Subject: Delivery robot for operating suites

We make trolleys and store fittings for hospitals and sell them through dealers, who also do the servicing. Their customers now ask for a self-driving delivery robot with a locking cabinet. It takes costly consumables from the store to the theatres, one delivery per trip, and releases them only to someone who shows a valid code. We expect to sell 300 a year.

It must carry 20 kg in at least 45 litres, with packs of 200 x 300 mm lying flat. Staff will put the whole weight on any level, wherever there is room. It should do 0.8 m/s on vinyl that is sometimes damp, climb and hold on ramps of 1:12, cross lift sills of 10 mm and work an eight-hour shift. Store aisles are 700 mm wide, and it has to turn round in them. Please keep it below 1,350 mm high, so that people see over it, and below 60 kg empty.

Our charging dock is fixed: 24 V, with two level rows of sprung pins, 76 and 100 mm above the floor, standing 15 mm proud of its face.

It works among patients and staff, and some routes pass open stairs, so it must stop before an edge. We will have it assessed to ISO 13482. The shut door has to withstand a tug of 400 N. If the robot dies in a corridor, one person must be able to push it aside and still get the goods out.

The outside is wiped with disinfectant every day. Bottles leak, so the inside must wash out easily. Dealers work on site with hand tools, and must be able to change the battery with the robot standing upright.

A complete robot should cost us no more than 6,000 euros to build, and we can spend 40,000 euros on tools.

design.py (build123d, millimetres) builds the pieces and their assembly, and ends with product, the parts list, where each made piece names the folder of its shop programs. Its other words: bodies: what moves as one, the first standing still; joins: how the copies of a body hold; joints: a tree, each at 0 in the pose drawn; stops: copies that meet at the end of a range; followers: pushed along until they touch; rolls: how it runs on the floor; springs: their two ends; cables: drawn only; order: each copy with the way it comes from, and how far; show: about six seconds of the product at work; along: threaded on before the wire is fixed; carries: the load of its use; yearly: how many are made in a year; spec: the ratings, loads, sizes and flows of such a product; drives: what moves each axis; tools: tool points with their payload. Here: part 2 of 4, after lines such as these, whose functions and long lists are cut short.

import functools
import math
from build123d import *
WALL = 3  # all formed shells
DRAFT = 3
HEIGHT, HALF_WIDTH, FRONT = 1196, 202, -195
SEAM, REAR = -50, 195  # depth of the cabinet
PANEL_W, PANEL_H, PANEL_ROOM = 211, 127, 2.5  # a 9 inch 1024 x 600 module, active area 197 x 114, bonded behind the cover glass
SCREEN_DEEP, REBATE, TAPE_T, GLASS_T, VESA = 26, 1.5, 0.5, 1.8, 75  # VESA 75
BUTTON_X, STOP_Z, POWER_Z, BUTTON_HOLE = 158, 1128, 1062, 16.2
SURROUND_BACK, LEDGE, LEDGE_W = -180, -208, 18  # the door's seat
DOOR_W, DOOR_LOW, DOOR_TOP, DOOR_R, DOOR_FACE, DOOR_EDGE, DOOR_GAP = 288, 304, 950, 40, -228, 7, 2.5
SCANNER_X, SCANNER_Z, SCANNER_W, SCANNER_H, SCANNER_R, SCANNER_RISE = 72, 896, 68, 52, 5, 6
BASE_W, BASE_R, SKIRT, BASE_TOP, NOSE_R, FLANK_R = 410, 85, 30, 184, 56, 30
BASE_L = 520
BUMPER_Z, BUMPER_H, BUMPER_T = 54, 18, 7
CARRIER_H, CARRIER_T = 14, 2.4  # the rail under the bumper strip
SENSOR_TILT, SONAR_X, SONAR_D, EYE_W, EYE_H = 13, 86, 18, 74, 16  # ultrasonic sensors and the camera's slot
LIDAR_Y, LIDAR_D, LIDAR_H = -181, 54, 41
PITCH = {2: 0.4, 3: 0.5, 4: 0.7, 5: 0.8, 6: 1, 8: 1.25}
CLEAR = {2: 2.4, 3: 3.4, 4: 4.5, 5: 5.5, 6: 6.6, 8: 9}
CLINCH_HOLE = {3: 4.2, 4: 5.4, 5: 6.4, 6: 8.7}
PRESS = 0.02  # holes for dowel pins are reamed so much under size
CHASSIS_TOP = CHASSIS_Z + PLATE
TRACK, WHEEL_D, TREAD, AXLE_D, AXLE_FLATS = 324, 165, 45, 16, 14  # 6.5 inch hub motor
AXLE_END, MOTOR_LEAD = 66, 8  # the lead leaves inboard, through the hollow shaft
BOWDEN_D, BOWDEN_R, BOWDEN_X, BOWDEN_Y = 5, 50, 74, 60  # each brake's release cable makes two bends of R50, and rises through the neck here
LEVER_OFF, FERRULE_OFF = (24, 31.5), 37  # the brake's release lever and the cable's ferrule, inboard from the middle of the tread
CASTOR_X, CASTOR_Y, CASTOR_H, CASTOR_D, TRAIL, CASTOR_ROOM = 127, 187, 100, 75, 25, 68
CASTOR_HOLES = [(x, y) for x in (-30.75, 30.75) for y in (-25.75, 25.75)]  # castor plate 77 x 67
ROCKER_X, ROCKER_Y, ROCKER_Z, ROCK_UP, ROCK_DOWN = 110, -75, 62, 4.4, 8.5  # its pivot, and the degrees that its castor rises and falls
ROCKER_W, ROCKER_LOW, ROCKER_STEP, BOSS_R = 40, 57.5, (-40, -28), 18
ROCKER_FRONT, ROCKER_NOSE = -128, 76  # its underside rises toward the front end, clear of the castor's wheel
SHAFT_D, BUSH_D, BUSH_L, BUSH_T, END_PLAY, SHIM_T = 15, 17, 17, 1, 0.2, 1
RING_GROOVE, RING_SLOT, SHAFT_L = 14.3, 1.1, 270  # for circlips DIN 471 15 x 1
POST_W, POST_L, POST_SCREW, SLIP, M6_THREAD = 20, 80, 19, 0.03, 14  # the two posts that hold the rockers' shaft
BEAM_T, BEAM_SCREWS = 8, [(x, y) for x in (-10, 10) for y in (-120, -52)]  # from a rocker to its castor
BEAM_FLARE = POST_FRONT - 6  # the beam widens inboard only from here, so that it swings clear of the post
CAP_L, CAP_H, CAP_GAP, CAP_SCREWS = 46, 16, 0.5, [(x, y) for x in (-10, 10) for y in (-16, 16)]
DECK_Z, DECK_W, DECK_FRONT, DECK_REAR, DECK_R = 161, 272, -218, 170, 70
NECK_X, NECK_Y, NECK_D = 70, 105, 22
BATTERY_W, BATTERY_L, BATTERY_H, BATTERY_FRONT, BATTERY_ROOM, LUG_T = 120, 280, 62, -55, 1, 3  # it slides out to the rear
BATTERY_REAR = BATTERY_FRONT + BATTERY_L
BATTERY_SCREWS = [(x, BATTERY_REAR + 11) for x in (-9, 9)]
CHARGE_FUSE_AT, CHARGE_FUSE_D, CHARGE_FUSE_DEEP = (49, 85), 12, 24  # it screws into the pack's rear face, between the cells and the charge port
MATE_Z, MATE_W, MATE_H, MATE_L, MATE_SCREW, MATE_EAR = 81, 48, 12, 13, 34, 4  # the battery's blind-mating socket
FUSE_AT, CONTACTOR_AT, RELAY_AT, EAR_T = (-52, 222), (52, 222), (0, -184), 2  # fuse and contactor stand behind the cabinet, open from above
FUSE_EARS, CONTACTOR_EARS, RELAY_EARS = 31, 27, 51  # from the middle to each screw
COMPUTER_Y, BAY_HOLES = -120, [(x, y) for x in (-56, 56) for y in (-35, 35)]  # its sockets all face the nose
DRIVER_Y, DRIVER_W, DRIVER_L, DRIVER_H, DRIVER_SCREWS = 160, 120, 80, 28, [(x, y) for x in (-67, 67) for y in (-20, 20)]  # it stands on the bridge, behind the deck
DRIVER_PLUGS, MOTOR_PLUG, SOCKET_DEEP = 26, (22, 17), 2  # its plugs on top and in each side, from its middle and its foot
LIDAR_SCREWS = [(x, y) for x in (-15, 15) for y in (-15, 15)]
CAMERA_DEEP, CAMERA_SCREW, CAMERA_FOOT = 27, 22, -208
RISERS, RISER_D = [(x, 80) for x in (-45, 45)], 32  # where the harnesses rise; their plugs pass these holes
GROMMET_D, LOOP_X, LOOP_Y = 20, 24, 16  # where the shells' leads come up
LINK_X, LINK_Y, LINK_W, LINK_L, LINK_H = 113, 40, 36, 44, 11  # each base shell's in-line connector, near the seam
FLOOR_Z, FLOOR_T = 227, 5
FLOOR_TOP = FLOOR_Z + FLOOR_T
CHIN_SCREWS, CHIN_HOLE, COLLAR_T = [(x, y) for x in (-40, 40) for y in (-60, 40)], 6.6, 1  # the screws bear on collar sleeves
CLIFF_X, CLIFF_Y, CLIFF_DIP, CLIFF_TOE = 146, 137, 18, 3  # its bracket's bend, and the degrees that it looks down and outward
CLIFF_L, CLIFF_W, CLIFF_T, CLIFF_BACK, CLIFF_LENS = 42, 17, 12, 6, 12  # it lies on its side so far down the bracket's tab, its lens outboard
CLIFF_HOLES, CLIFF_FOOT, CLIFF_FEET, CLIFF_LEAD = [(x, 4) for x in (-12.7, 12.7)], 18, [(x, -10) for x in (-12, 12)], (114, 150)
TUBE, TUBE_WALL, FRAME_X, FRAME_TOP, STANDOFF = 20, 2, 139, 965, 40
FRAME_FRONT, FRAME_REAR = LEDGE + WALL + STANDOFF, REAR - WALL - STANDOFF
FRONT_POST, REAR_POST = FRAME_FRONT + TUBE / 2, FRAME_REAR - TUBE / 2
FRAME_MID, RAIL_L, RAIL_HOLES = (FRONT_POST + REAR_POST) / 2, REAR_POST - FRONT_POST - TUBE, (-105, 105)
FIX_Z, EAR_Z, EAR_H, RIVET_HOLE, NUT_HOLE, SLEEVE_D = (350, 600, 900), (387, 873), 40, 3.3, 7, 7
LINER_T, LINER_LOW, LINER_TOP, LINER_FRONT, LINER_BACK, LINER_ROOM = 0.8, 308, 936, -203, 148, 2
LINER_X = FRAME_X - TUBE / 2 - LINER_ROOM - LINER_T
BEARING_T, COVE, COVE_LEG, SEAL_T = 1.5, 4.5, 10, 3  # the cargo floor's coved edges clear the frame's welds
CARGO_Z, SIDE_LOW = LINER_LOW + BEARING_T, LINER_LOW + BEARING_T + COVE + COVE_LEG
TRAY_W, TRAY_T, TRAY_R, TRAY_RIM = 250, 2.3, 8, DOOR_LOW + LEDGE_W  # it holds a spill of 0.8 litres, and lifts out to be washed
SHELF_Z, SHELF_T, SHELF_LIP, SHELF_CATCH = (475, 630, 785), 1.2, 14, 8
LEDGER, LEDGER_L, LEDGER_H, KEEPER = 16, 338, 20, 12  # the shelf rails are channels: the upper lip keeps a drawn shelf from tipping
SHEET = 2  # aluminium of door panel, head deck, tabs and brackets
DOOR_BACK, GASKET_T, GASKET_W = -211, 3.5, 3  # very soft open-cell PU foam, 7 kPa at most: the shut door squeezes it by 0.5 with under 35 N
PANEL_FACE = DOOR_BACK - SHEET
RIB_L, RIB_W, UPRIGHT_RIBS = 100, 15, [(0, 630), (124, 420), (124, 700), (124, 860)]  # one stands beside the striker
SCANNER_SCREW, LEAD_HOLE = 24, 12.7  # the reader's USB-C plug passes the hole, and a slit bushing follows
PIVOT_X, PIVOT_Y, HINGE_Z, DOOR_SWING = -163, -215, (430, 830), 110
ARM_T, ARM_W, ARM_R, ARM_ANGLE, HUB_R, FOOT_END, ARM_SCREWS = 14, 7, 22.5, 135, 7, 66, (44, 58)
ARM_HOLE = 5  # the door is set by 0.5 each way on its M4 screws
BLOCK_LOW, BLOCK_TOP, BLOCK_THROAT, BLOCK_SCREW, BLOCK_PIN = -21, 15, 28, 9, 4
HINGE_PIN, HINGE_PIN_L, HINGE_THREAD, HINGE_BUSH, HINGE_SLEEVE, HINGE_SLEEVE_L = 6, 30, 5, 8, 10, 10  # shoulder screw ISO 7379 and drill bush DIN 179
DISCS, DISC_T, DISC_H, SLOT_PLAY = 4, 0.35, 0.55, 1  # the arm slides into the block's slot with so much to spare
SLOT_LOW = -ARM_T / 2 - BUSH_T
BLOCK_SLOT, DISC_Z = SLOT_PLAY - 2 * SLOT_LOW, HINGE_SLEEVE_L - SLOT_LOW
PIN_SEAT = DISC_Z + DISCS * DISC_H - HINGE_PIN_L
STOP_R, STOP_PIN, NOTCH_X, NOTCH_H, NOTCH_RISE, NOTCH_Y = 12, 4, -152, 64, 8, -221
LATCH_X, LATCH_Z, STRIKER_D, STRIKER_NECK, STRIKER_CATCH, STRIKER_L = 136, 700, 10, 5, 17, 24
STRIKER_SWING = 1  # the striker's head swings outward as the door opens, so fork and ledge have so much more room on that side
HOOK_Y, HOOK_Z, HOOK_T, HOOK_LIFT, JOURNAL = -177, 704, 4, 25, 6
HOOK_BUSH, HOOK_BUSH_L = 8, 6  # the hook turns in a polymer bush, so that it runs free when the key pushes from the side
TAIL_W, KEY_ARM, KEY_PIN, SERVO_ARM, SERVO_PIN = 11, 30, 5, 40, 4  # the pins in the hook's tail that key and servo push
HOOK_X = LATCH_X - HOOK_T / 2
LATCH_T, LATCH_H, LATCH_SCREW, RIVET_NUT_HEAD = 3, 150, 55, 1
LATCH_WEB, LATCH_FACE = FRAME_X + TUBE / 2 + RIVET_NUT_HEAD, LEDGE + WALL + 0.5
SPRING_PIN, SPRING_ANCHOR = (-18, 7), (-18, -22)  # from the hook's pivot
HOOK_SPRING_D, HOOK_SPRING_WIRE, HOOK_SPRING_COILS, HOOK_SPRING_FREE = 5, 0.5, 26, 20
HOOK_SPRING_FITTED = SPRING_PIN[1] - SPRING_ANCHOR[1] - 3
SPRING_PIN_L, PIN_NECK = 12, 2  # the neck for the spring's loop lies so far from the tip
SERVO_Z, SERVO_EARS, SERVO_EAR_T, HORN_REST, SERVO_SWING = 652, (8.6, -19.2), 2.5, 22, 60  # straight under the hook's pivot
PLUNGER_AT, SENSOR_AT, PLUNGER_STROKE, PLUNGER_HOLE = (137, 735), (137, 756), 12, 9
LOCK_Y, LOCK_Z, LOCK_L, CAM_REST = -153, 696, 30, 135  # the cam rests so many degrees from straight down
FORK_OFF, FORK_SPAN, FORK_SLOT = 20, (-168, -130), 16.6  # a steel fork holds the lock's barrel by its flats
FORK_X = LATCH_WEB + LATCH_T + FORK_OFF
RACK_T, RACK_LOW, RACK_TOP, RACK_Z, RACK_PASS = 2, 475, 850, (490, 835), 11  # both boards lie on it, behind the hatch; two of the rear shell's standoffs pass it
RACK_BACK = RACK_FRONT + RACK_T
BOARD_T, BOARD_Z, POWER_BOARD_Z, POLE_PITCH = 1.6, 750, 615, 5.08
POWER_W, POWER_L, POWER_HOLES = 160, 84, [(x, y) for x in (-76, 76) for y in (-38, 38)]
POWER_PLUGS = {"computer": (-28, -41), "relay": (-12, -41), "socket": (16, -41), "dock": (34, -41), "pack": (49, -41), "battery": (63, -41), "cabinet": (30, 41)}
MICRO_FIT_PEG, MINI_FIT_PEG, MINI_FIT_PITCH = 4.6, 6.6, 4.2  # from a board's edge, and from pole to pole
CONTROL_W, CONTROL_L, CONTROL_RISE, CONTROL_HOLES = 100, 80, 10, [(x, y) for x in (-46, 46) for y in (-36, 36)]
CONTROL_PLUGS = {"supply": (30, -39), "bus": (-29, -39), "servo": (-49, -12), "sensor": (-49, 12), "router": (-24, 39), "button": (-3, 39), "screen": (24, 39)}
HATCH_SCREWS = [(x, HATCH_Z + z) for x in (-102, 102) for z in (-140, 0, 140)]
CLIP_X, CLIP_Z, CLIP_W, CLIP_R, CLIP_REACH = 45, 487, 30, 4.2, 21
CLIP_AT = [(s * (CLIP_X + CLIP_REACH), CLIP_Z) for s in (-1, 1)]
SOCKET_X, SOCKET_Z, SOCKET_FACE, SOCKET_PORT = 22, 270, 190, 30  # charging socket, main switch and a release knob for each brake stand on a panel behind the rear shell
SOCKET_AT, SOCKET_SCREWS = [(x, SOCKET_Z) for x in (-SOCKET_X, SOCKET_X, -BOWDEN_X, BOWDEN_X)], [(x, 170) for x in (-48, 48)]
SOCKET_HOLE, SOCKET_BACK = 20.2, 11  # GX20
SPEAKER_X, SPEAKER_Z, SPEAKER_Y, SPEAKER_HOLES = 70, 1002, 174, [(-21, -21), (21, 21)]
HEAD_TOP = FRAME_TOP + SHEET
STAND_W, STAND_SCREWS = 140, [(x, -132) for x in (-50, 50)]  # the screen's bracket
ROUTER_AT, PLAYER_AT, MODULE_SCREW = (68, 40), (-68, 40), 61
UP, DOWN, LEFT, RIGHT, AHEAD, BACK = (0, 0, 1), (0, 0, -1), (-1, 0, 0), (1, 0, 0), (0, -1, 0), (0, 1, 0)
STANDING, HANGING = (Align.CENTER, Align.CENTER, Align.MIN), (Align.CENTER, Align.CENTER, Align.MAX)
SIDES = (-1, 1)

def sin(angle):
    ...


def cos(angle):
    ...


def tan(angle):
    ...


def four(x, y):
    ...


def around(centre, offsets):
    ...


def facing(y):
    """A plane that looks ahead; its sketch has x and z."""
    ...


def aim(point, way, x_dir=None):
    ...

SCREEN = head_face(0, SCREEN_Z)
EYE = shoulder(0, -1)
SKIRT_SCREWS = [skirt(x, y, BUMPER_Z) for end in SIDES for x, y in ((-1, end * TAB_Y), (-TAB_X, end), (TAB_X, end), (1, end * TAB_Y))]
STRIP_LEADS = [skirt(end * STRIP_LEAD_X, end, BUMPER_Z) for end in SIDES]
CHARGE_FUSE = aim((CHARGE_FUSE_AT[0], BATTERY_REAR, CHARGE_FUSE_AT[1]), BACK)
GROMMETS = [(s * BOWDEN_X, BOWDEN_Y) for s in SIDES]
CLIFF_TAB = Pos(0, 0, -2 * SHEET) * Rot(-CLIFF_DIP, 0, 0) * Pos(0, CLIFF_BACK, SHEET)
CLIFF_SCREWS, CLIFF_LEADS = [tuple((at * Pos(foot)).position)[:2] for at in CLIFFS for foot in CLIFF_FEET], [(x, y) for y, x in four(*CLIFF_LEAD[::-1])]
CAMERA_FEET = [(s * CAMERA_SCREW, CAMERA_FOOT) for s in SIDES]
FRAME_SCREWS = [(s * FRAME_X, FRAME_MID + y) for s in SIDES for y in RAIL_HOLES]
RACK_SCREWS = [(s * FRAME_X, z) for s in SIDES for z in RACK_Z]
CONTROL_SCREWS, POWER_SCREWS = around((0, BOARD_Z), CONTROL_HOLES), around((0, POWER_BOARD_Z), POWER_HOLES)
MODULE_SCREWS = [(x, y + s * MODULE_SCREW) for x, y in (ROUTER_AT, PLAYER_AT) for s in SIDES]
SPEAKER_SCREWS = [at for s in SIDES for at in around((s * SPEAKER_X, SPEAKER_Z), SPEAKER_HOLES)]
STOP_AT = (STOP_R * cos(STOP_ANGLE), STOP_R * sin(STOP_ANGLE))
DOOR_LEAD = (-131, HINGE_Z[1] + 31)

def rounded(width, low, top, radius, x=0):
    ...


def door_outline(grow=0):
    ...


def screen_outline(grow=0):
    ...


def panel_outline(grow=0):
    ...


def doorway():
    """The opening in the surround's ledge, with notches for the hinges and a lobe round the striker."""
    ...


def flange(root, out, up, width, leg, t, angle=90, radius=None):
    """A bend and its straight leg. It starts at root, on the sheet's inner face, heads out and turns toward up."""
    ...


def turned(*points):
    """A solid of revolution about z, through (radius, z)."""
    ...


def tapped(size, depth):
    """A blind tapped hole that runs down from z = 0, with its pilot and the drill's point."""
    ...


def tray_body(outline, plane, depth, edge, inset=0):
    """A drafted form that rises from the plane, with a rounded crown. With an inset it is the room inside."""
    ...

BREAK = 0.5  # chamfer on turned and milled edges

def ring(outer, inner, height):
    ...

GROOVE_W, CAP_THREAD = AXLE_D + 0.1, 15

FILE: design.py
def make_castor_beam():  # drawn for the right; turned over it serves on the left
    inner, outer, seat_w, seat_l = ROCKER_X - ROCKER_W / 2, ROCKER_X + ROCKER_W / 2, 41, 35
    with BuildPart() as beam:
        with BuildSketch() as outline:
            Polygon((outer, ROCKER_STEP[0] - 2), (inner, ROCKER_STEP[0] - 2), (inner, BEAM_FLARE), (CASTOR_X - seat_w, seat_l - CASTOR_Y), (CASTOR_X - seat_w, -seat_l - CASTOR_Y),
                    (CASTOR_X + seat_w, -seat_l - CASTOR_Y), (CASTOR_X + seat_w, seat_l - CASTOR_Y), (outer, ROCKER_FRONT + 24), align=None)
            fillet(outline.vertices(), 8)
            for size, places in ((CLEAR[6], around((ROCKER_X, 0), BEAM_SCREWS)), (8, around((CASTOR_X, -CASTOR_Y), CASTOR_HOLES))):
                with Locations(*places):
                    Circle(size / 2, mode=Mode.SUBTRACT)  # the 8 mm holes are tapped
        extrude(amount=BEAM_T / 2, both=True)
    return beam.part


def cap_outline():
    return rounded(ROCKER_W, -CAP_L / 2, CAP_L / 2, 3)


def make_axle_cap():
    with BuildPart() as cap:
        with BuildSketch(Plane.XY.offset(CAP_GAP)):
            add(cap_outline())
            with Locations(*CAP_SCREWS):
                Circle(CLEAR[5] / 2, mode=Mode.SUBTRACT)
        extrude(amount=CAP_H)
        Box(ROCKER_W, GROOVE_W, AXLE_FLATS, mode=Mode.SUBTRACT)
    return cap.part


def leaning_stand(face, floor, end, width, beyond, up=1):
    """An angle of sheet: its foot lies on the floor (under it, with up = -1) and runs back to end; its leg lies behind the leaning face, to so far beyond its origin."""
    lean = math.degrees(math.asin(face.z_dir.Z))
    centre = face.origin - face.z_dir * 2 * SHEET
    leg = (up * (centre.Z - floor) - 2 * SHEET) / cos(lean)
    y = centre.Y - up * leg * sin(lean)
    with BuildPart(mode=Mode.PRIVATE) as stand:
        with Locations((0, (y + end) / 2, floor + up * SHEET / 2)):
            Box(width, end - y, SHEET)
        add(flange((0, y, floor + up * SHEET), AHEAD, (0, 0, up), width, leg + beyond, SHEET, 90 + up * lean))
        fillet(stand.edges().filter_by(Axis.Z).group_by(Axis.Y)[-1], 4)
    return stand.part


CAMERA_BACK = EYE.offset(-CAMERA_DEEP)


def make_camera_bracket():  # it hangs from the deck
    with BuildPart() as bracket:
        add(leaning_stand(CAMERA_BACK, DECK_Z, CAMERA_FOOT + 7, 64, 11, -1))
        with Locations(*[(x, y, DECK_Z) for x, y in CAMERA_FEET], *[CAMERA_BACK.location * Pos(s * CAMERA_SCREW, 0) for s in SIDES]):
            Hole(CLEAR[3] / 2, 2 * SHEET)
    return bracket.part


def board(width, length, holes, pegs):
    with BuildPart() as bare:
        with BuildSketch():
            RectangleRounded(width, length, 3)
            with Locations(*holes):
                Circle(3.2 / 2, mode=Mode.SUBTRACT)
            with Locations(*pegs):  # for the headers' locating pegs
                Circle(3 / 2, mode=Mode.SUBTRACT)
        extrude(amount=BOARD_T)
    return bare.part


def make_power_board():
    pegs = [(POWER_PLUGS["computer"][0], MICRO_FIT_PEG)] + [(POWER_PLUGS["socket"][0] + s * MINI_FIT_PITCH, MINI_FIT_PEG) for s in SIDES]
    return board(POWER_W, POWER_L, POWER_HOLES, [(x, inset - POWER_L / 2) for x, inset in pegs])


def make_control_board():
    return board(CONTROL_W, CONTROL_L, CONTROL_HOLES, [(CONTROL_PLUGS["screen"][0], CONTROL_L / 2 - MICRO_FIT_PEG)])


# ---------------------------------------------------------------- cabinet frame and liner
def make_floor_plate():
    with BuildPart() as floor:
        with BuildSketch(Plane.XY.offset(FLOOR_Z)) as outline:
            half = [(169, FRONT + 6), (176, SEAM), (164, REAR - 10)]
            Polygon(*half, *[(-x, y) for x, y in half[::-1]], align=None)
            fillet(outline.vertices().filter_by(lambda v: abs(v.Y - SEAM) > 1), 42)
            for size, places in ((CLEAR[8], four(NECK_X, NECK_Y)), (CLINCH_HOLE[5], FRAME_SCREWS), (4, CHIN_SCREWS + SOCKET_SCREWS + CLIFF_SCREWS),
                                 (GROMMET_D, GROMMETS), (RISER_D, RISERS), (LEAD_HOLE, CLIFF_LEADS)):
                with Locations(*places):
                    Circle(size / 2, mode=Mode.SUBTRACT)
        extrude(amount=FLOOR_T)
    return floor.part


def make_cliff_bracket():  # it hangs from z = 0, and its tab dips toward +y
    with BuildPart() as bracket:
        with BuildSketch() as foot:
            Rectangle(CLIFF_L, CLIFF_FOOT, align=(Align.CENTER, Align.MAX))
            fillet(foot.vertices().group_by(Axis.Y)[0], 4)
            with Locations(*CLIFF_FEET):
                Circle(CLEAR[4] / 2, mode=Mode.SUBTRACT)
        extrude(amount=-SHEET)
        add(flange((0, 0, -SHEET), BACK, DOWN, CLIFF_L, CLIFF_BACK + CLIFF_W, SHEET, CLIFF_DIP))
        with Locations(*[CLIFF_TAB * Pos(at) for at in CLIFF_HOLES]):
            Hole(3 / 2, 2 * SHEET)  # tapped M3
    return bracket.part


def make_socket_panel():
    edge, width = SOCKET_FACE - 2 * SHEET, 2 * BOWDEN_X + 40
    with BuildPart() as panel:
        with BuildSketch(Plane.XY.offset(FLOOR_TOP)) as foot:
            with Locations((0, edge)):
                Rectangle(width, 24, align=(Align.CENTER, Align.MAX))
            fillet(foot.vertices().group_by(Axis.Y)[0], 5)
            with Locations(*SOCKET_SCREWS):
                Circle(CLEAR[4] / 2, mode=Mode.SUBTRACT)
        extrude(amount=SHEET)
        add(flange((0, edge, FLOOR_TOP + SHEET), BACK, UP, width, SOCKET_Z - FLOOR_TOP + 16, SHEET))
        fillet(panel.edges().filter_by(Axis.Y).group_by(Axis.Z)[-1], 5)
        with BuildSketch(facing(SOCKET_FACE)):
            with Locations(SOCKET_AT[0]):
                Circle(SOCKET_HOLE / 2)
            with Locations(*SOCKET_AT[1:]):
                Circle(BUTTON_HOLE / 2)
        extrude(amount=SHEET, mode=Mode.SUBTRACT)
    return panel.part


def tube(low, top, holes):
    """Square tube along z. Holes go through one wall each: (where on the axis, the face that the drill enters, diameter)."""
    with BuildPart() as length:
        with BuildSketch(Plane.XY.offset(low)):
            Rectangle(TUBE, TUBE)
            Rectangle(TUBE - 2 * TUBE_WALL, TUBE - 2 * TUBE_WALL, mode=Mode.SUBTRACT)
        extrude(amount=top - low)
        for at, face, size in holes:
            with Locations(aim(Vector(at) + Vector(face) * TUBE / 2, face)):
                Hole(size / 2, TUBE / 2)
    return length.part


def through_wall(heights, face, size, access):
    """A screw clamps one wall only; its head or sleeve passes the other."""
    return [hole for z in heights for hole in (((0, 0, z), face, size), ((0, 0, z), tuple(-v for v in face), access))]


FRONT_HOLES = through_wall(FIX_Z, AHEAD, CLEAR[4], SLEEVE_D + 0.3)
HINGE_UPRIGHT = (FLOOR_TOP, FRAME_TOP, FRONT_HOLES + through_wall([z + s * BLOCK_SCREW for z in HINGE_Z for s in SIDES], AHEAD, CLEAR[5], 9.5) + [((0, 0, z), AHEAD, BLOCK_PIN + 0.1) for z in HINGE_Z])
LATCH_UPRIGHT = (FLOOR_TOP, FRAME_TOP, FRONT_HOLES + [((0, 0, LATCH_Z + s * LATCH_SCREW), RIGHT, NUT_HOLE) for s in SIDES])
REAR_UPRIGHT = (FLOOR_TOP, FRAME_TOP, through_wall(FIX_Z, BACK, CLEAR[4], 8.5) + [((0, 0, z), BACK, NUT_HOLE) for z in EAR_Z + RACK_Z])
SIDE_RAIL = (-RAIL_L / 2, RAIL_L / 2, through_wall(RAIL_HOLES, AHEAD, 6, 10))
CROSS_RAIL = (TUBE / 2 - FRAME_X, FRAME_X - TUBE / 2, [((0, 0, 0), BACK, RIVET_HOLE)])  # the hole vents it for welding


def make_hinge_upright():
    return tube(*HINGE_UPRIGHT)


def make_latch_upright():
    return tube(*LATCH_UPRIGHT)


def make_rear_upright():
    return tube(*REAR_UPRIGHT)


def make_side_rail():
    return tube(*SIDE_RAIL)


def make_cross_rail():
    return tube(*CROSS_RAIL)


def make_liner_floor():
    length = LINER_BACK - LINER_T - LINER_FRONT
    with BuildPart() as floor:
        with Locations((0, LINER_FRONT + length / 2, LINER_LOW)):
            Box(2 * (LINER_X - COVE), length, BEARING_T, align=STANDING)
        for s in SIDES:
            add(flange((s * (LINER_X - COVE), LINER_FRONT + length / 2, CARGO_Z), (s, 0, 0), UP, length, COVE_LEG, BEARING_T, radius=COVE))
    return floor.part


def make_liner_wrap():  # back and roof of the cargo space; the liner's welds are dressed smooth inside
    bend = 1 + LINER_T
    with BuildPart() as wrap:
        with Locations((0, LINER_BACK - LINER_T / 2, LINER_LOW)):
            Box(2 * LINER_X, LINER_T, LINER_TOP - LINER_LOW - bend, align=STANDING)
        fillet(wrap.edges().filter_by(Axis.Y).group_by(Axis.Z)[0], COVE)
        add(flange((0, LINER_BACK - LINER_T, LINER_TOP - bend), UP, AHEAD, 2 * LINER_X, LINER_BACK - LINER_FRONT - bend, LINER_T, radius=1))
    return wrap.part


def make_liner_side():  # drawn for the right; turned over it serves on the left. Its ears lie on the rear upright's rivet nuts
    with BuildPart() as side:
        with BuildSketch(Plane.YZ):
            with Locations((LINER_FRONT, SIDE_LOW)):
                Rectangle(FRAME_REAR - LINER_FRONT, LINER_TOP - SIDE_LOW, align=Align.MIN)
        extrude(amount=LINER_T)
        for z in EAR_Z:
            add(flange((LINER_T, FRAME_REAR, z), BACK, RIGHT, EAR_H, TUBE, LINER_T, radius=RIVET_NUT_HEAD))
        with Locations(*[aim((FRAME_X - LINER_X, FRAME_REAR + RIVET_NUT_HEAD, z), BACK) for z in EAR_Z]):
            Hole(NUT_HOLE / 2, 2 * LINER_T)  # 1 each way for the two weldments
    return side.part


def make_shelf_rail():  # its back is x = 0, and the shelf lies on z = 0
    bend = 2 * SHELF_T
    with BuildPart() as rail:
        with Locations((SHELF_T / 2, 0, SHELF_T)):
            Box(SHELF_T, LEDGER_L, LEDGER_H - 2 * bend, align=STANDING)
        add(flange((SHELF_T, 0, SHELF_T), DOWN, RIGHT, LEDGER_L, LEDGER - bend, SHELF_T))
        add(flange((SHELF_T, 0, SHELF_T + LEDGER_H - 2 * bend), UP, RIGHT, LEDGER_L, KEEPER - bend, SHELF_T))
    return rail.part


def make_shelf():  # its rear lip hooks down behind the rails: it comes out only when lifted
    width, flat = 2 * LINER_X - 6, LINER_BACK - LINER_FRONT - 10
    with BuildPart() as shelf:
        Box(width, flat, SHELF_T, align=STANDING)
        add(flange((0, -flat / 2, SHELF_T), AHEAD, UP, width, SHELF_LIP, SHELF_T))
        add(flange((0, flat / 2, 0), BACK, DOWN, width, SHELF_CATCH, SHELF_T))
        fillet(shelf.edges().filter_by(Axis.Y).group_by(Axis.Z)[-1], 5)
        fillet(shelf.edges().filter_by(Axis.Y).group_by(Axis.Z)[0], 2)
    return shelf.part


def spill_body(inset=0):
    outline = lambda grow: rounded(TRAY_W + 2 * grow, LINER_FRONT + 3 - grow, LINER_BACK - 3 + grow, 2 * TRAY_R + grow)
    return tray_body(outline, Plane.XY, TRAY_RIM - CARGO_Z, TRAY_R, inset)


def make_spill_tray():  # drawn bottom up
    with BuildPart() as tray:
        add(spill_body())
        add(spill_body(TRAY_T), mode=Mode.SUBTRACT)
    return tray.part


def make_board_rack():
    with BuildPart() as rack:
        with BuildSketch(facing(RACK_BACK)):
            add(rounded(2 * FRAME_X + TUBE + 2, RACK_LOW, RACK_TOP, 5))
            for size, places in ((CLEAR[6], RACK_SCREWS), (RACK_PASS, [(s * FRAME_X, FIX_Z[1]) for s in SIDES]), (CLEAR[4], HATCH_SCREWS),
                                 (CLINCH_HOLE[3], CONTROL_SCREWS + POWER_SCREWS), (CLINCH_HOLE[4], CLIP_AT)):
                with Locations(*places):
                    Circle(size / 2, mode=Mode.SUBTRACT)
        extrude(amount=RACK_T)
    return rack.part

def make_head_deck():
    edge = SPEAKER_Y - 2 * SHEET
    with BuildPart() as deck:
        with BuildSketch(Plane.XY.offset(FRAME_TOP)):
            add(rounded(2 * FRAME_X + TUBE + 10, FRAME_FRONT, edge, 8))
            with Locations((0, edge)):  # the harness comes up here
                RectangleRounded(56, 2 * (edge - FRAME_REAR), 6, mode=Mode.SUBTRACT)
            for size, places in ((CLINCH_HOLE[5], FRAME_SCREWS), (CLINCH_HOLE[4], STAND_SCREWS + MODULE_SCREWS)):
                with Locations(*places):
                    Circle(size / 2, mode=Mode.SUBTRACT)
        extrude(amount=SHEET)
        for s in SIDES:  # the loudspeakers' baffles
            add(flange((s * SPEAKER_X, edge, HEAD_TOP), BACK, UP, 66, 66, SHEET))
        fillet(deck.edges().filter_by(Axis.Y).group_by(Axis.Z)[-1], 5)
        with BuildSketch(facing(SPEAKER_Y)):
            with Locations(*[(s * SPEAKER_X, SPEAKER_Z) for s in SIDES]):
                Circle(24)
            with Locations(*SPEAKER_SCREWS):
                Circle(CLINCH_HOLE[3] / 2)
        extrude(amount=SHEET, mode=Mode.SUBTRACT)
    return deck.part


SCREEN_BACK = SCREEN.offset(-SCREEN_DEEP)


def make_screen_bracket():
    with BuildPart() as bracket:
        add(leaning_stand(SCREEN_BACK, HEAD_TOP, STAND_SCREWS[0][1] + 14, STAND_W, 50))
        with BuildSketch(Plane.XY.offset(HEAD_TOP)):  # slots, to draw the glass into its rebate
            with Locations(*STAND_SCREWS):
                SlotCenterToCenter(4, CLEAR[4], rotation=90)
        extrude(amount=SHEET, mode=Mode.SUBTRACT)
        with BuildSketch(SCREEN_BACK):
            with Locations(*four(VESA / 2, VESA / 2)):
                Circle(CLEAR[5] / 2)
            RectangleRounded(44, 44, 8)  # the screen's plug
        extrude(amount=-SHEET, mode=Mode.SUBTRACT)
    return bracket.part


def make_screen_tape():
    with BuildPart() as tape:
        with BuildSketch():
            add(screen_outline())
            add(panel_outline(PANEL_ROOM), mode=Mode.SUBTRACT)
        extrude(amount=TAPE_T)
    return tape.part


# ---------------------------------------------------------------- door, hinges and latch
PANEL_SCREWS = [(PIVOT_X + x, z) for z in HINGE_Z for x in ARM_SCREWS]
SCANNER_SCREWS = [(SCANNER_X + s * SCANNER_SCREW, SCANNER_Z) for s in SIDES]


def make_door_panel():
    with BuildPart() as panel:
        with BuildSketch(facing(DOOR_BACK)):
            add(door_outline(-WALL - 0.5))
            for size, places in ((CLINCH_HOLE[4], PANEL_SCREWS), (CLEAR[4], [(LATCH_X, LATCH_Z)]), (CLEAR[3], SCANNER_SCREWS), (LEAD_HOLE, [DOOR_LEAD])):
                with Locations(*places):
                    Circle(size / 2, mode=Mode.SUBTRACT)
        extrude(amount=SHEET)
    return panel.part


RIB_T = PANEL_FACE - DOOR_FACE - WALL


def make_door_rib():
    with BuildPart() as rib:
        Box(RIB_W, RIB_T, RIB_L)
    return rib.part


def round_doorway(outline, plane, thickness, which):
    """A band of foam between the outline and the doorway. The hinges part it into a short (0) and a long (1) length."""
    with BuildPart() as foam:
        with BuildSketch(plane, mode=Mode.PRIVATE) as band:
            add(outline)
            add(doorway(), mode=Mode.SUBTRACT)
        extrude(band.sketch.faces().sort_by(SortBy.AREA)[which], thickness, dir=AHEAD)
    return foam.part


def gasket(which):
    """The door's cushion and dust lip; it is no tight seal."""
    return round_doorway(door_outline(GASKET_W - LEDGE_W), facing(LEDGE), GASKET_T, which)


def make_short_gasket():
    return gasket(0)


def make_long_gasket():
    return gasket(1)


def liner_seal(which):
    """Closed-cell foam behind the ledge; the liner's edge presses into it."""
    return round_doorway(rounded(2 * FRAME_X - TUBE, LINER_LOW - 2, LINER_TOP + 2, COVE), facing(LEDGE + WALL + SEAL_T), SEAL_T, which)


def make_short_liner_seal():
    return liner_seal(0)


def make_long_liner_seal():
    return liner_seal(1)


FOOT_FACE = DOOR_BACK - PIVOT_Y


def arm_outline():
    """A gooseneck about the hinge pin: it reaches round the surround's lip to the back of the door."""
    with BuildSketch(mode=Mode.PRIVATE) as outline:
        SlotArc(Edge.make_circle(ARM_R, start_angle=0, end_angle=ARM_ANGLE), ARM_W)
        with Locations((ARM_R, FOOT_FACE)):
            Rectangle(FOOT_END - ARM_R, ARM_W, align=Align.MIN)
            Rectangle(20, 20, align=(Align.CENTER, Align.MAX), mode=Mode.SUBTRACT)
        Circle(HUB_R)
        Rectangle(ARM_R, ARM_W, rotation=ARM_ANGLE, align=(Align.MIN, Align.CENTER))
        at_radius = lambda r: outline.vertices().filter_by(lambda v: abs(math.hypot(v.X, v.Y) - r) < 0.01 and v.Y > 0)
        fillet(at_radius(HUB_R) + at_radius(ARM_R - ARM_W / 2).filter_by(lambda v: v.X < 0) + at_radius(ARM_R + ARM_W / 2).filter_by(lambda v: v.X > 0), 3.5)
    return outline.sketch


def make_hinge_arm():
    with BuildPart() as arm:
        extrude(arm_outline(), ARM_T / 2, both=True)
        Hole(HINGE_BUSH / 2, ARM_T)  # H7
        chamfer(arm.edges().filter_by(GeomType.CIRCLE).filter_by(lambda e: abs(e.radius - HINGE_BUSH / 2) < 0.01), BREAK)
        with Locations(*[aim((x, FOOT_FACE, 0), AHEAD) for x in ARM_SCREWS]):
            Hole(ARM_HOLE / 2, ARM_W)
    return arm.part


BLOCK_SEAT, BLOCK_BOLT, BLOCK_THREAD = FRAME_FRONT - PIVOT_Y, -FRAME_X - PIVOT_X, 12


def block_outline():
    with BuildSketch(mode=Mode.PRIVATE) as outline:
        Polygon((-8, -9.5), (16.5, -4.5), (16.5, 20), (33, 30), (33, BLOCK_SEAT), (10, BLOCK_SEAT), (-8, 15), align=None)
        fillet(outline.vertices().filter_by(lambda v: v.X < 0), 8)
        fillet(outline.vertices().filter_by(lambda v: v.X > 16 and v.Y < 40), 5.5)
    return outline.sketch


def make_hinge_block():
    with BuildPart() as block:
        with BuildSketch(Plane.XY.offset(BLOCK_LOW)):
            add(block_outline())
            Circle(HINGE_THREAD / 2, mode=Mode.SUBTRACT)  # tapped M5
            with Locations(STOP_AT):
                Circle((STOP_PIN - PRESS) / 2, mode=Mode.SUBTRACT)
        extrude(amount=BLOCK_TOP - BLOCK_LOW)
        with Locations((0, 0, BLOCK_TOP)):  # the sleeve slides in the upper cheek, and the screw's shoulder seats in the lower
            CounterBoreHole((HINGE_PIN + SLIP) / 2, (HINGE_SLEEVE + SLIP) / 2, BLOCK_TOP, BLOCK_TOP - PIN_SEAT)
        with Locations((0, BLOCK_THROAT, SLOT_LOW)):
            Box(100, 100, BLOCK_SLOT, align=(Align.CENTER, Align.MAX, Align.MIN), mode=Mode.SUBTRACT)
        with Locations(*[aim((BLOCK_BOLT, BLOCK_SEAT, s * BLOCK_SCREW), BACK) for s in SIDES]):
            add(tapped(5, BLOCK_THREAD), mode=Mode.SUBTRACT)
        with Locations(aim((BLOCK_BOLT, BLOCK_SEAT, 0), BACK)):
            Hole((BLOCK_PIN - PRESS) / 2, BLOCK_SEAT - BLOCK_THROAT)  # for the dowel that places it on the upright
    return block.part


STRIKER_PROFILE = [(STRIKER_D / 2, 0), (STRIKER_D / 2, 11), (STRIKER_NECK / 2, 11), (STRIKER_NECK / 2, STRIKER_CATCH), (STRIKER_D / 2, STRIKER_CATCH),
                   (STRIKER_D / 2, STRIKER_CATCH + 1.5), (1.5, STRIKER_L)]
SMALL_THREAD = 7.2


def make_striker():
    with BuildPart() as striker:
        add(turned((0, 0), *STRIKER_PROFILE, (0, STRIKER_L)))
        with Locations(aim((0, 0, 0), DOWN)):
            add(tapped(4, SMALL_THREAD), mode=Mode.SUBTRACT)
    return striker.part


PIVOT_SHOULDER = LATCH_WEB - HOOK_X - HOOK_T - BUSH_T - 0.1
PIVOT_GROOVE, PIVOT_L, CLIP_GROOVE = PIVOT_SHOULDER + HOOK_BUSH_L + 0.2, 19.5, (5, 0.8)  # the groove takes a DIN 6799 size 5
PIVOT_PROFILE = [(6, 0), (6, PIVOT_SHOULDER), (JOURNAL / 2 - 0.025, PIVOT_SHOULDER), (JOURNAL / 2 - 0.025, PIVOT_L - 0.3), (JOURNAL / 2 - 0.325, PIVOT_L)]


def make_hook_pivot():
    with BuildPart() as pivot:
        add(turned((0, 0), *PIVOT_PROFILE, (0, PIVOT_L)))
        with Locations((0, 0, PIVOT_GROOVE)):
            add(ring(8, *CLIP_GROOVE), mode=Mode.SUBTRACT)
        with Locations(aim((0, 0, 0), DOWN)):
            add(tapped(4, SMALL_THREAD), mode=Mode.SUBTRACT)
    return pivot.part


def make_latch_hook():  # about its pivot; the sketch's x points to the rear
    catch, tooth = DOOR_BACK + STRIKER_CATCH - 0.3 - HOOK_Y, LATCH_Z + STRIKER_NECK / 2 + 0.2 - HOOK_Z
    with BuildPart() as hook:
        with BuildSketch():
            Polygon((0, 7.5), (-12, 11.5), (-22.5, 11.5), (-22.5, 3), (catch - 2.5, tooth), (catch, tooth), (catch, 2.2), (0, 2.2), align=None)
            Circle(7.5)
            with Locations((0, -SERVO_ARM / 2)):
                SlotCenterToCenter(SERVO_ARM, TAIL_W, rotation=90)
            for size, at in ((HOOK_BUSH, (0, 0)), (KEY_PIN - PRESS, (0, -KEY_ARM)), (SERVO_PIN - PRESS, (0, -SERVO_ARM)), (3 - PRESS, SPRING_PIN)):
                with Locations(at):
                    Circle(size / 2, mode=Mode.SUBTRACT)  # reamed
        extrude(amount=HOOK_T)
    return hook.part


def make_latch_bracket():
    root, end = LATCH_FACE + 2 * LATCH_T, FRAME_FRONT + TUBE
    slack = math.degrees(0.5 / KEY_ARM)
    with BuildPart() as bracket:
        with BuildSketch(Plane.YZ.offset(LATCH_WEB)) as web:
            with Locations(((root + end) / 2, LATCH_Z)):
                Rectangle(end - root, LATCH_H)
            fillet(web.vertices().group_by(Axis.X)[-1], 4)
            with Locations((HOOK_Y, HOOK_Z)):
                SlotArc(Edge.make_circle(KEY_ARM, start_angle=270 - HOOK_LIFT + slack, end_angle=270 - slack), KEY_PIN + 1, mode=Mode.SUBTRACT)  # its ends stop the hook
            with Locations((HOOK_Y, SERVO_Z + sum(SERVO_EARS) / 2)):
                Rectangle(12.8, 23.2, mode=Mode.SUBTRACT)
            for size, places in ((CLEAR[4], [(HOOK_Y, HOOK_Z)]), (3 - PRESS, around((HOOK_Y, HOOK_Z), [SPRING_ANCHOR])), (2, [(HOOK_Y, SERVO_Z + z) for z in SERVO_EARS]),
                                 (CLEAR[5], [(FRONT_POST, LATCH_Z + s * LATCH_SCREW) for s in SIDES])):
                with Locations(*places):
                    Circle(size / 2, mode=Mode.SUBTRACT)
        extrude(amount=LATCH_T)
        add(flange((LATCH_WEB, root, LATCH_Z), AHEAD, LEFT, LATCH_H, LATCH_WEB - LATCH_T - FRAME_X + TUBE / 2 - 0.5, LATCH_T))
        with BuildSketch(facing(LATCH_FACE)):  # a fork that guides the striker
            with Locations((LATCH_X + STRIKER_SWING - 5, LATCH_Z)):
                SlotCenterToCenter(10, STRIKER_D + 1.5)
        extrude(amount=-LATCH_T, mode=Mode.SUBTRACT)
        with Locations(*[aim((x, LATCH_FACE, z), AHEAD) for x, z in (PLUNGER_AT, SENSOR_AT)]):
            Hole(8 / 2, 2 * LATCH_T)  # tapped M8 x 1
    return bracket.part


def make_lock_fork():  # the lock's barrel slides in as the front shell goes on
    front, rear = FORK_SPAN
    with BuildPart() as fork:
        with BuildSketch(Plane.YZ.offset(FORK_X)) as outline:
            add(rounded(rear - front, LATCH_Z - LATCH_SCREW - 9, LATCH_Z + LATCH_SCREW + 9, 4, (front + rear) / 2))
            with Locations((front, LOCK_Z)):
                RectangleRounded(2 * (LOCK_Y + 13 - front), FORK_SLOT, 2, mode=Mode.SUBTRACT)
            chamfer(outline.vertices().filter_by(lambda v: abs(v.X - front) < 0.01 and abs(v.Y - LOCK_Z) < FORK_SLOT), 3)
            with Locations(*[(FRONT_POST, LATCH_Z + s * LATCH_SCREW) for s in SIDES]):
                Circle(CLEAR[5] / 2, mode=Mode.SUBTRACT)
        extrude(amount=LATCH_T)
    return fork.part


def make_hook_spring():
    return ring(HOOK_SPRING_D, HOOK_SPRING_D - 2 * HOOK_SPRING_WIRE, HOOK_SPRING_FITTED)


# ---------------------------------------------------------------- standard parts
WASHER_T, TERMINAL_T, TERMINAL_L, TERMINAL_R = 0.5, 0.7, 13, 2


def screw(size, length, head, key, socket):
    tip = 0.6 * PITCH[size]
    with BuildPart() as part:
        add(head)
        add(turned((0, 0), (size / 2, 0), (size / 2, tip - length), (size / 2 - tip, -length), (0, -length)))
        with BuildSketch(Plane.XY.offset(head.bounding_box().max.Z)):
            RegularPolygon(key / 2, 6, major_radius=False)
        extrude(amount=-socket, mode=Mode.SUBTRACT)
    return part.part


@functools.cache
def make_cap_screw(size, length):  # ISO 4762
    r, key = {2: (1.9, 1.5), 5: (4.25, 4), 8: (6.5, 6)}[size]
    return screw(size, length, turned((0, 0), (r, 0), (r, 0.9 * size), (r - 0.08 * size, size), (0, size)), key, 0.55 * size)


@functools.cache
def make_button_screw(size, length):  # ISO 7380
    r, key = {3: (2.85, 2), 4: (3.8, 2.5), 5: (4.75, 3), 6: (5.25, 4), 8: (7, 5)}[size]
    top = 0.55 * size
    with BuildPart() as head:
        with BuildSketch(Plane.XZ):
            with BuildLine():
                Polyline((0.62 * key, top), (0, top), (0, 0), (r, 0), (r, 0.15 * top))
                RadiusArc((r, 0.15 * top), (0.62 * key, top), -1.2 * r)
            make_face()
        revolve(axis=Axis.Z)
    return screw(size, length, head.part, key, 0.6 * top)


def make_flanged_screw(length):  # ISO 7380-2 M4
    return screw(4, length, turned((0, 0), (4.7, 0), (4.7, 0.8), (3.4, 0.8), (2.7, 1.7), (1.6, 2.2), (0, 2.2)), 2.5, 1.3)


def make_security_screw(length):  # the same, with a pin in its socket
    with BuildPart() as part:
        add(make_flanged_screw(length))
        Cylinder(0.5, 2.1, align=STANDING)
    return part.part


def make_countersunk_screw(length):  # ISO 10642 M3
    return screw(3, length, turned((0, 0), (3.36, 0), (1.5, -1.86), (0, -1.86)), 2, 1.1)


def make_shoulder_screw():  # ISO 7379 6 x 30; z = 0 is the end of its shoulder
    r, top = HINGE_PIN / 2, HINGE_PIN_L + 4.5
    with BuildPart() as part:
        add(turned((0, -9.5), (2, -9.5), (2.5, -9), (2.5, -2.4), (1.93, -2.4), (1.93, 0), (r - 0.2, 0), (r, 0.2), (r, HINGE_PIN_L), (5, HINGE_PIN_L), (5, top - 0.4), (4.6, top), (0, top)))
        with BuildSketch(Plane.XY.offset(top)):
            RegularPolygon(3 / 2, 6, major_radius=False)
        extrude(amount=-2.4, mode=Mode.SUBTRACT)
    return part.part


def make_set_screw():  # ISO 4026 M6 x 10
    return screw(6, 10, turned((0, 0), (3, 0), (3, -1), (0, -1)), 3, 3.5)


def hexagon(across, bore, height):
    with BuildPart() as part:
        with BuildSketch():
            RegularPolygon(across / 2, 6, major_radius=False, rotation=30)
            Circle(bore / 2, mode=Mode.SUBTRACT)
        extrude(amount=height)
    return part.part


def make_nylon_nut():  # ISO 10511 M3
    with BuildPart() as nut:
        add(hexagon(5.5, 3, 2.4))
        add(turned((1.5, 2.4), (2.6, 2.4), (2.2, 4), (1.5, 4)))
    return nut.part


@functools.cache
def make_standoff(size, across, length, depth):
    with BuildPart() as standoff:
        with BuildSketch():
            RegularPolygon(across / 2, 6, major_radius=False, rotation=30)
        extrude(amount=length)
        with Locations((0, 0, 0), (0, 0, length)):
            Hole(size / 2, depth)
    return standoff.part


@functools.cache
def make_clinch_nut(size):
    r, height = {3: (3.15, 1.5), 4: (3.95, 2), 5: (4.35, 2), 6: (5.5, 4)}[size]
    return turned((size / 2, -0.9), (CLINCH_HOLE[size] / 2, -0.9), (CLINCH_HOLE[size] / 2, 0), (r, 0), (r, height), (size / 2, height))


def make_insert():  # heat-set, M4 x 8
    return turned((2, 0), (2.5, 0), (2.5, -8), (2, -8))


def make_rivet_nut():
    return turned((2.5, -11.9), (3.45, -11.9), (3.45, 0), (5, 0), (5, RIVET_NUT_HEAD), (2.8, RIVET_NUT_HEAD), (2.8, -6.4), (2.5, -6.4))


@functools.cache
def make_dowel(size, length):  # ISO 2338 and ISO 8734
    r, lead_in = size / 2, size / 10
    return turned((0, 0), (r - lead_in, 0), (r, lead_in), (r, length - lead_in), (r - lead_in, length), (0, length))


def make_spring_pin():  # DIN 1469, grooved, with a neck
    neck = SPRING_PIN_L - PIN_NECK
    return turned((0, 0), (1.2, 0), (1.5, 0.3), (1.5, neck - 1), (0.8, neck - 0.7), (0.8, neck + 0.7), (1.5, neck + 1), (1.5, SPRING_PIN_L - 0.3), (1.2, SPRING_PIN_L), (0, SPRING_PIN_L))


def make_collar_sleeve():
    return turned((2.15, COLLAR_T), (5, COLLAR_T), (5, 0), (3, 0), (3, -2 * WALL), (2.15, -2 * WALL))


def make_e_clip():  # DIN 6799 size 5
    with BuildPart() as clip:
        add(ring(11, 5, 0.7))
        with Locations((5, 0, 0)):
            Box(10, 4.1, 2, mode=Mode.SUBTRACT)
    return clip.part


def make_circlip():  # DIN 471 15 x 1
    inner, lug, gap, wide = RING_GROOVE / 2, 3.6, 3.3, 3.4
    with BuildPart() as clip:
        with BuildSketch():
            with Locations((0, 0.4)):
                Circle(inner + 1.8)
            with Locations((0, -0.6 * inner)):
                Rectangle(gap + 2 * wide, inner + lug, align=(Align.CENTER, Align.MAX))
            Circle(inner + lug, mode=Mode.INTERSECT)
            Circle(inner, mode=Mode.SUBTRACT)
            Rectangle(gap, inner + 2 * lug, align=(Align.CENTER, Align.MAX), mode=Mode.SUBTRACT)
            with Locations(*[(s * (gap + wide) / 2, -8.4) for s in SIDES]):  # for the pliers
                Circle(0.85, mode=Mode.SUBTRACT)
        extrude(amount=1)
    return clip.part


def make_disc_spring():  # DIN 2093 C 12.5, as it sits
    return turned((3.1, 0), (6.25, DISC_H - DISC_T), (6.25, DISC_H), (3.1, DISC_T))


def make_flanged_bush(bore, outer, length, collar):
    r = bore / 2 + 0.025
    return turned((r, BUSH_T), (collar / 2, BUSH_T), (collar / 2, 0), (outer / 2, 0), (outer / 2, BUSH_T - length + 0.6), (outer / 2 - 0.35, BUSH_T - length), (r, BUSH_T - length))


def make_grommet(hole, panel):  # a nylon bushing that snaps into the plate
    r = hole / 2 - 0.05
    with BuildPart() as bushing:
        add(turned((r - 0.8, 1.6), (r + 1.5, 1.6), (r + 1.5, 0), (r, 0), (r, -panel), (r + 0.35, -panel), (r - 0.4, -panel - 2.5), (r - 0.8, -panel - 2.5)))
        with PolarLocations(r, 6):  # slits between the fingers
            Box(4, hole / 8, panel + 3, align=HANGING, mode=Mode.SUBTRACT)
    return bushing.part


def make_ring_terminal():  # M3; its lead leaves along y
    with BuildPart() as terminal:
        with BuildSketch():
            Circle(3)
            Rectangle(3, 7, align=(Align.CENTER, Align.MIN))
            Circle(1.6, mode=Mode.SUBTRACT)
        extrude(amount=TERMINAL_T)
        with Locations(aim((0, TERMINAL_L, TERMINAL_R + 0.1), BACK)):
            Cylinder(TERMINAL_R, 7, align=HANGING)
    return terminal.part


def make_buffer(diameter, height, edge):
    r = diameter / 2
    return turned((0, 10), (3, 10), (3, 0), (r, 0), (r, edge - height), (r - edge, -height), (0, -height))


def make_cable_clip():  # about its screw; the cables run along y, side by side
    with BuildPart() as clip:
        with BuildSketch(Plane.XZ):
            with Locations((-CLIP_REACH, 0)):
                Rectangle(CLIP_REACH + 5, 2.4, align=Align.MIN)
            with Locations((-CLIP_REACH, CLIP_R)):
                SlotOverall(CLIP_W, 2 * CLIP_R)
                SlotOverall(CLIP_W - 2.4, 2 * CLIP_R - 2.4, mode=Mode.SUBTRACT)
        extrude(amount=5, both=True)
        Hole(2.2, 5)
    return clip.part


# ---------------------------------------------------------------- bought units
# Hub motor, about the middle of its tread, with z outward
def make_hub_stator():
    with BuildPart() as stator:
        add(turned((0, -32), (MOTOR_LEAD / 2 + 0.5, -32), (MOTOR_LEAD / 2 + 0.5, -AXLE_END), (7.5, -AXLE_END), (AXLE_D / 2, 0.5 - AXLE_END), (AXLE_D / 2, -32), (11, -32), (11, -23.2),
                   (8.5, -23.2), (8.5, -2), (30, -2), (30, -5), (54, -5), (54, 18), (30, 18), (30, 4), (8.5, 4), (8.5, 19.5), (0, 19.5)))
        with Locations(*[(0, s * (AXLE_FLATS / 2 + 2), -52) for s in SIDES]):
            Box(20, 4, 40, mode=Mode.SUBTRACT)
        with BuildSketch(Plane.XY.offset(-LEVER_OFF[1])):  # the brake's release lever in its guard
            with Locations(((BOWDEN_Y + AXLE_D) / 2, 0)):
                SlotCenterToCenter(BOWDEN_Y - AXLE_D, 12)
        extrude(amount=LEVER_OFF[1] - LEVER_OFF[0])
        with Locations((BOWDEN_Y, 0, -FERRULE_OFF)):
            Cylinder(BOWDEN_D / 2 + 1, FERRULE_OFF - LEVER_OFF[1], align=STANDING)
    return stator.part


def make_hub_rotor():
    with BuildPart() as rotor:
        add(turned((17.5, -23), (62, -23), (62, 23), (50, 23), (46, 24), (0, 24), (0, 20), (17.5, 20), (17.5, 10), (21, 10), (21, 20), (57, 20), (57, -20), (21, -20), (21, -13), (17.5, -13)))
        with Locations((0, 0, 23)):
            with PolarLocations(58, 6):  # the cover's sunk screws
                Hole(2.5, 1.5)
    return rotor.part


def make_hub_magnets():
    return turned((54.5, -5), (57, -5), (57, 18), (54.5, 18))


def make_hub_brake():
    return turned((24, -19.5), (48, -19.5), (48, -5), (24, -5))


def make_hub_encoder():
    return turned((22, 4), (28, 4), (28, 12), (22, 12))


def make_hub_bearing():  # 6003-2RS
    return ring(35, 17.06, 10)


def make_tyre():
    with BuildPart() as tyre:
        Cylinder(WHEEL_D / 2, TREAD)
        fillet(tyre.edges().filter_by(GeomType.CIRCLE), 8)
        Hole(62, TREAD)
    return tyre.part


# Plate castor 75 x 25, hanging from z = 0 and trailing toward +y
def make_castor_plate():
    with BuildPart() as plate:
        with BuildSketch():
            RectangleRounded(77, 67, 6)
            with Locations(*CASTOR_HOLES):
                Circle(4.1, mode=Mode.SUBTRACT)
        extrude(amount=-2.5)
        add(turned((0, -2.5), (18, -2.5), (23, -6.55), (5, -6.55), (5, -14.2), (7.4, -14.2), (4.8, -16.6), (0, -16.6)))  # upper race and king pin
    return plate.part


CASTOR_AXLE = (0, TRAIL, CASTOR_D / 2 - CASTOR_H)


def make_castor_fork():
    crown = -11.5
    with BuildPart() as fork:
        with BuildSketch(Plane.XZ):
            with Locations((0, crown - CASTOR_H)):
                RectangleRounded(37, 2 * CASTOR_H, 6)
                RectangleRounded(32, 2 * CASTOR_H - 5, 3.5, mode=Mode.SUBTRACT)
        extrude(amount=CASTOR_D, both=True)
        with BuildSketch(Plane.YZ) as cheek:
            Polygon((-25, crown), (-25, crown - 9), (TRAIL - 4, CASTOR_AXLE[2] - 13), (TRAIL + 14, CASTOR_AXLE[2] - 8), (25, crown), align=None)
            fillet(cheek.vertices().filter_by(lambda v: v.Y < -50), 9)
        extrude(amount=CASTOR_D, both=True, mode=Mode.INTERSECT)
        add(turned((0, crown), (25, crown), (23, -6.6), (0, -6.6)))  # lower race
        Hole(5.05, 20)
        with Locations(aim(CASTOR_AXLE, RIGHT)):
            Cylinder(4, 37)
        for s in SIDES:  # axle bolt and nut
            with BuildSketch(Plane(Vector(CASTOR_AXLE) + (s * 18.5, 0, 0), z_dir=(s, 0, 0))):
                RegularPolygon(6.5, 6, major_radius=False)
            extrude(amount=5)
    return fork.part


def make_castor_wheel():
    with BuildPart() as wheel:
        Cylinder(CASTOR_D / 2, 25)
        fillet(wheel.edges().filter_by(GeomType.CIRCLE), 4)
        with Locations((0, 0, -12.5), (0, 0, 12.5)):
            Cylinder(25, 15, mode=Mode.SUBTRACT)
        Cylinder(9, 31.6)
        Hole(4.05, 20)
    return wheel.part


def case(width, length, height, taps=(), sockets=(), ears=()):
    """A closed unit that stands on z = 0. taps: (place, thread, depth); sockets: (place, width, height); ears: (place, hole)."""
    with BuildPart() as unit:
        Box(width, length, height, align=STANDING)
        fillet(unit.edges().filter_by(Axis.Z), 3)
        if ears:
            with BuildSketch():
                RectangleRounded(max(width, *(2 * at[0] + 10 for at, _ in ears)), max(length, *(2 * at[1] + 10 for at, _ in ears)), 3)
                for at, hole in ears:
                    with Locations(at):
                        Circle(hole / 2, mode=Mode.SUBTRACT)
            extrude(amount=EAR_T)
        for at, size, depth in taps:
            with Locations(at):
                Hole(size / 2, depth)
        for at, wide, high in sockets:
            with Locations(at):
                Box(wide, high, 2 * SOCKET_DEEP, mode=Mode.SUBTRACT)
    return unit.part


def make_battery():
    with BuildPart() as pack:
        with Locations((0, BATTERY_FRONT + BATTERY_L / 2, CHASSIS_TOP)):
            add(case(BATTERY_W, BATTERY_L, BATTERY_H))
        with BuildSketch(Plane.XY.offset(CHASSIS_TOP)):  # the lug that is screwed down
            add(rounded(36, BATTERY_REAR - 10, BATTERY_REAR + 18, 4))
            with Locations(*BATTERY_SCREWS):
                Circle(CLEAR[5] / 2, mode=Mode.SUBTRACT)
        extrude(amount=LUG_T)
        with BuildSketch(facing(BATTERY_FRONT)):  # its half of the connector
            with Locations((0, MATE_Z)):
                RectangleRounded(MATE_W + 0.6, MATE_H + 0.6, 2)
        extrude(amount=-MATE_L, mode=Mode.SUBTRACT)
        with BuildSketch(facing(BATTERY_REAR)):  # the grip
            with Locations((0, CHASSIS_TOP + BATTERY_H / 2)):
                SlotOverall(80, 24)
        extrude(amount=18, mode=Mode.SUBTRACT)
        with Locations(CHARGE_FUSE):
            Hole(CHARGE_FUSE_D / 2, CHARGE_FUSE_DEEP + 1)
    return pack.part


def make_charge_fuse():  # cartridge and screw cap
    r = CHARGE_FUSE_D / 2
    with BuildPart() as cap:
        add(turned((0, -CHARGE_FUSE_DEEP), (3, -CHARGE_FUSE_DEEP), (3, -8), (r, -8), (r, 0), (r + 1, 0), (r + 1, 7), (r, 8), (0, 8)))
        with Locations((0, 0, 8)):
            Box(2 * CHARGE_FUSE_D, 1.5, 3, mode=Mode.SUBTRACT)
    return cap.part


def make_battery_socket():  # its ears lie on z = 0
    with BuildPart() as socket:
        with BuildSketch():
            RectangleRounded(2 * MATE_SCREW + 12, MATE_H + 6, 3)
            with GridLocations(2 * MATE_SCREW, 0, 2, 1):
                Circle(CLEAR[3] / 2, mode=Mode.SUBTRACT)
        extrude(amount=MATE_EAR)
        Box(MATE_W + 6, MATE_H + 6, 20, align=STANDING)
        with BuildSketch():
            RectangleRounded(MATE_W, MATE_H, 2)
        extrude(amount=-MATE_L)
        chamfer(socket.faces().sort_by(Axis.Z)[0].edges(), 1.5)
    return socket.part


def make_fuse_holder():  # its bolts are turned from above
    return case(50, 26, 36, [((s * 13, 0, 36), 14, 5) for s in SIDES], [(aim((25, 0, 22), RIGHT, BACK), 18, 10)], [((s * FUSE_EARS, 0), CLEAR[4]) for s in SIDES])


def make_contactor():  # its studs are turned from above
    return case(40, 36, 46, [((-8, s * 8, 46), 12, 4) for s in SIDES], [(aim((8, -18, 38), BACK, RIGHT), 12, 8), (aim((-20, 0, 30), RIGHT, BACK), 26, 28)],
                [((s * CONTACTOR_EARS, 0), CLEAR[4]) for s in SIDES])


def make_safety_relay():  # its terminals plug in on top, at the front
    return case(90, 72, 42, sockets=[((0, -20, 42), 84, 14)], ears=[((s * RELAY_EARS, 0), CLEAR[4]) for s in SIDES])


def make_motor_driver():  # the bridge cools it
    sides = [(aim((s * DRIVER_W / 2, *MOTOR_PLUG), RIGHT, BACK), 24, 14) for s in SIDES]
    return case(DRIVER_W, DRIVER_L, DRIVER_H, sockets=[((0, DRIVER_PLUGS, DRIVER_H), 106, 14)] + sides, ears=[(at, CLEAR[4]) for at in DRIVER_SCREWS])


def make_connector(width, height):  # both halves, latched; it hangs from z = 0
    with BuildPart() as link:
        Box(width, LINK_L, height, align=HANGING)
        fillet(link.edges().filter_by(Axis.Y).group_by(Axis.Z)[0], 2)
        with Locations((0, -LINK_L / 4, -height)):  # the latch
            Box(8, 12, 1.5, align=HANGING)
    return link.part


def make_computer():
    with BuildPart() as computer:
        add(case(100, 80, 40, sockets=[(aim((0, 40, 18), BACK, RIGHT), 88, 14)], ears=[(at, CLEAR[3]) for at in BAY_HOLES]))
        with Locations((0, 0, 40)):
            with GridLocations(8, 0, 11, 1):  # cooling fins
                Box(5, 80, 14, mode=Mode.SUBTRACT)
    return computer.part


def make_head_module(height):  # radio router and the screen's computer
    return case(90, 110, height, sockets=[(aim((0, s * 55, height / 2), BACK, RIGHT), 74, 12) for s in SIDES], ears=[((0, s * MODULE_SCREW), CLEAR[4]) for s in SIDES])


def make_lidar():
    r = LIDAR_D / 2
    with BuildPart() as lidar:
        add(turned((0, 0), (r, 0), (r, 22), (r - 1, 23), (r - 1, 36), (r, 37), (r - 1, LIDAR_H), (0, LIDAR_H)))
        with Locations(*LIDAR_SCREWS):
            Hole(1.5, 8)
    return lidar.part


def make_depth_camera():
    with BuildPart() as camera:
        with BuildSketch():
            SlotOverall(72, 20)
        extrude(amount=CAMERA_DEEP - 5)
        with Locations(*[(s * CAMERA_SCREW, 0) for s in SIDES]):
            Hole(1.5, 6)
        with Locations(*[(x, 0, CAMERA_DEEP - 5) for x in (-25, 0, 25)]):  # lenses and projector
            Hole(4, 1)
    return camera.part

def make_cliff_sensor():  # it looks along y; turned over it serves on the other side
    with BuildPart() as sensor:
        with BuildSketch():
            add(rounded(CLIFF_L, 0, CLIFF_W, 1))
            with Locations(*CLIFF_HOLES):
                Circle(3.2 / 2, mode=Mode.SUBTRACT)
        extrude(amount=CLIFF_T / 2, both=True)
        with Locations(aim((CLIFF_LENS, CLIFF_W, 0), BACK, RIGHT)):  # the lens
            Box(14, 8, 1, mode=Mode.SUBTRACT)
    return sensor.part


def make_round_sensor():  # ultrasonic, or the beacon's receiver
    r = SONAR_D / 2
    return turned((0, 0.6), (r - 2.5, 0.6), (r - 2, 1.2), (r + 0.5, 1.2), (r + 1.5, 0), (r, 0), (r, -20), (0, -20))


def round_the_tail(section):
    """A section, with x outward, swept round half of the skirt."""
    lean = (BUMPER_Z - SKIRT) * tan(DRAFT)
    x, y = BASE_W / 2 - lean, BASE_L / 2 - lean
    with BuildPart(mode=Mode.PRIVATE) as band:
        with BuildLine(Plane.XY.offset(BUMPER_Z)) as path:
            FilletPolyline((x, 0.5), (x, y), (-x, y), (-x, 0.5), radius=BASE_R - lean)
        with BuildSketch(Plane((x, 0.5, BUMPER_Z), (cos(DRAFT), 0, sin(DRAFT)), AHEAD)):
            add(section)
        sweep(path=path.line)
    return band.part


def make_bumper_rail():  # punched over the skirt's screws and the lead
    with BuildSketch() as section:
        Rectangle(CARRIER_T, CARRIER_H, align=(Align.MIN, Align.CENTER))
    with BuildPart() as rail:
        add(round_the_tail(section.sketch))
        with Locations(*SKIRT_SCREWS[4:], STRIP_LEADS[1]):
            Hole(5.25, 2 * CARRIER_T)
    return rail.part


def make_bumper_strip():  # a switching edge; it peels off its rail by hand
    with BuildSketch() as section:
        Rectangle(BUMPER_T, BUMPER_H, align=(Align.MIN, Align.CENTER))
        fillet(section.vertices().group_by(Axis.X)[-1], 5)
        Rectangle(2 * CARRIER_T, CARRIER_H, mode=Mode.SUBTRACT)
    with BuildPart() as strip:
        add(round_the_tail(section.sketch))
    return strip.part


def make_screen():  # about the middle of the head's face
    glass = TAPE_T - REBATE
    with BuildPart() as screen:
        with BuildSketch(Plane.XY.offset(glass)):
            add(screen_outline())
        extrude(amount=GLASS_T)
        with BuildSketch(Plane.XY.offset(glass)):
            add(panel_outline())
        extrude(amount=-10)
        with Locations((0, 0, -SCREEN_DEEP)):
            Box(150, 100, SCREEN_DEEP - 8, align=STANDING)
            with Locations(*four(VESA / 2, VESA / 2)):
                Hole(2, 8)
            Box(24, 10, 2 * SOCKET_DEEP, mode=Mode.SUBTRACT)
    return screen.part
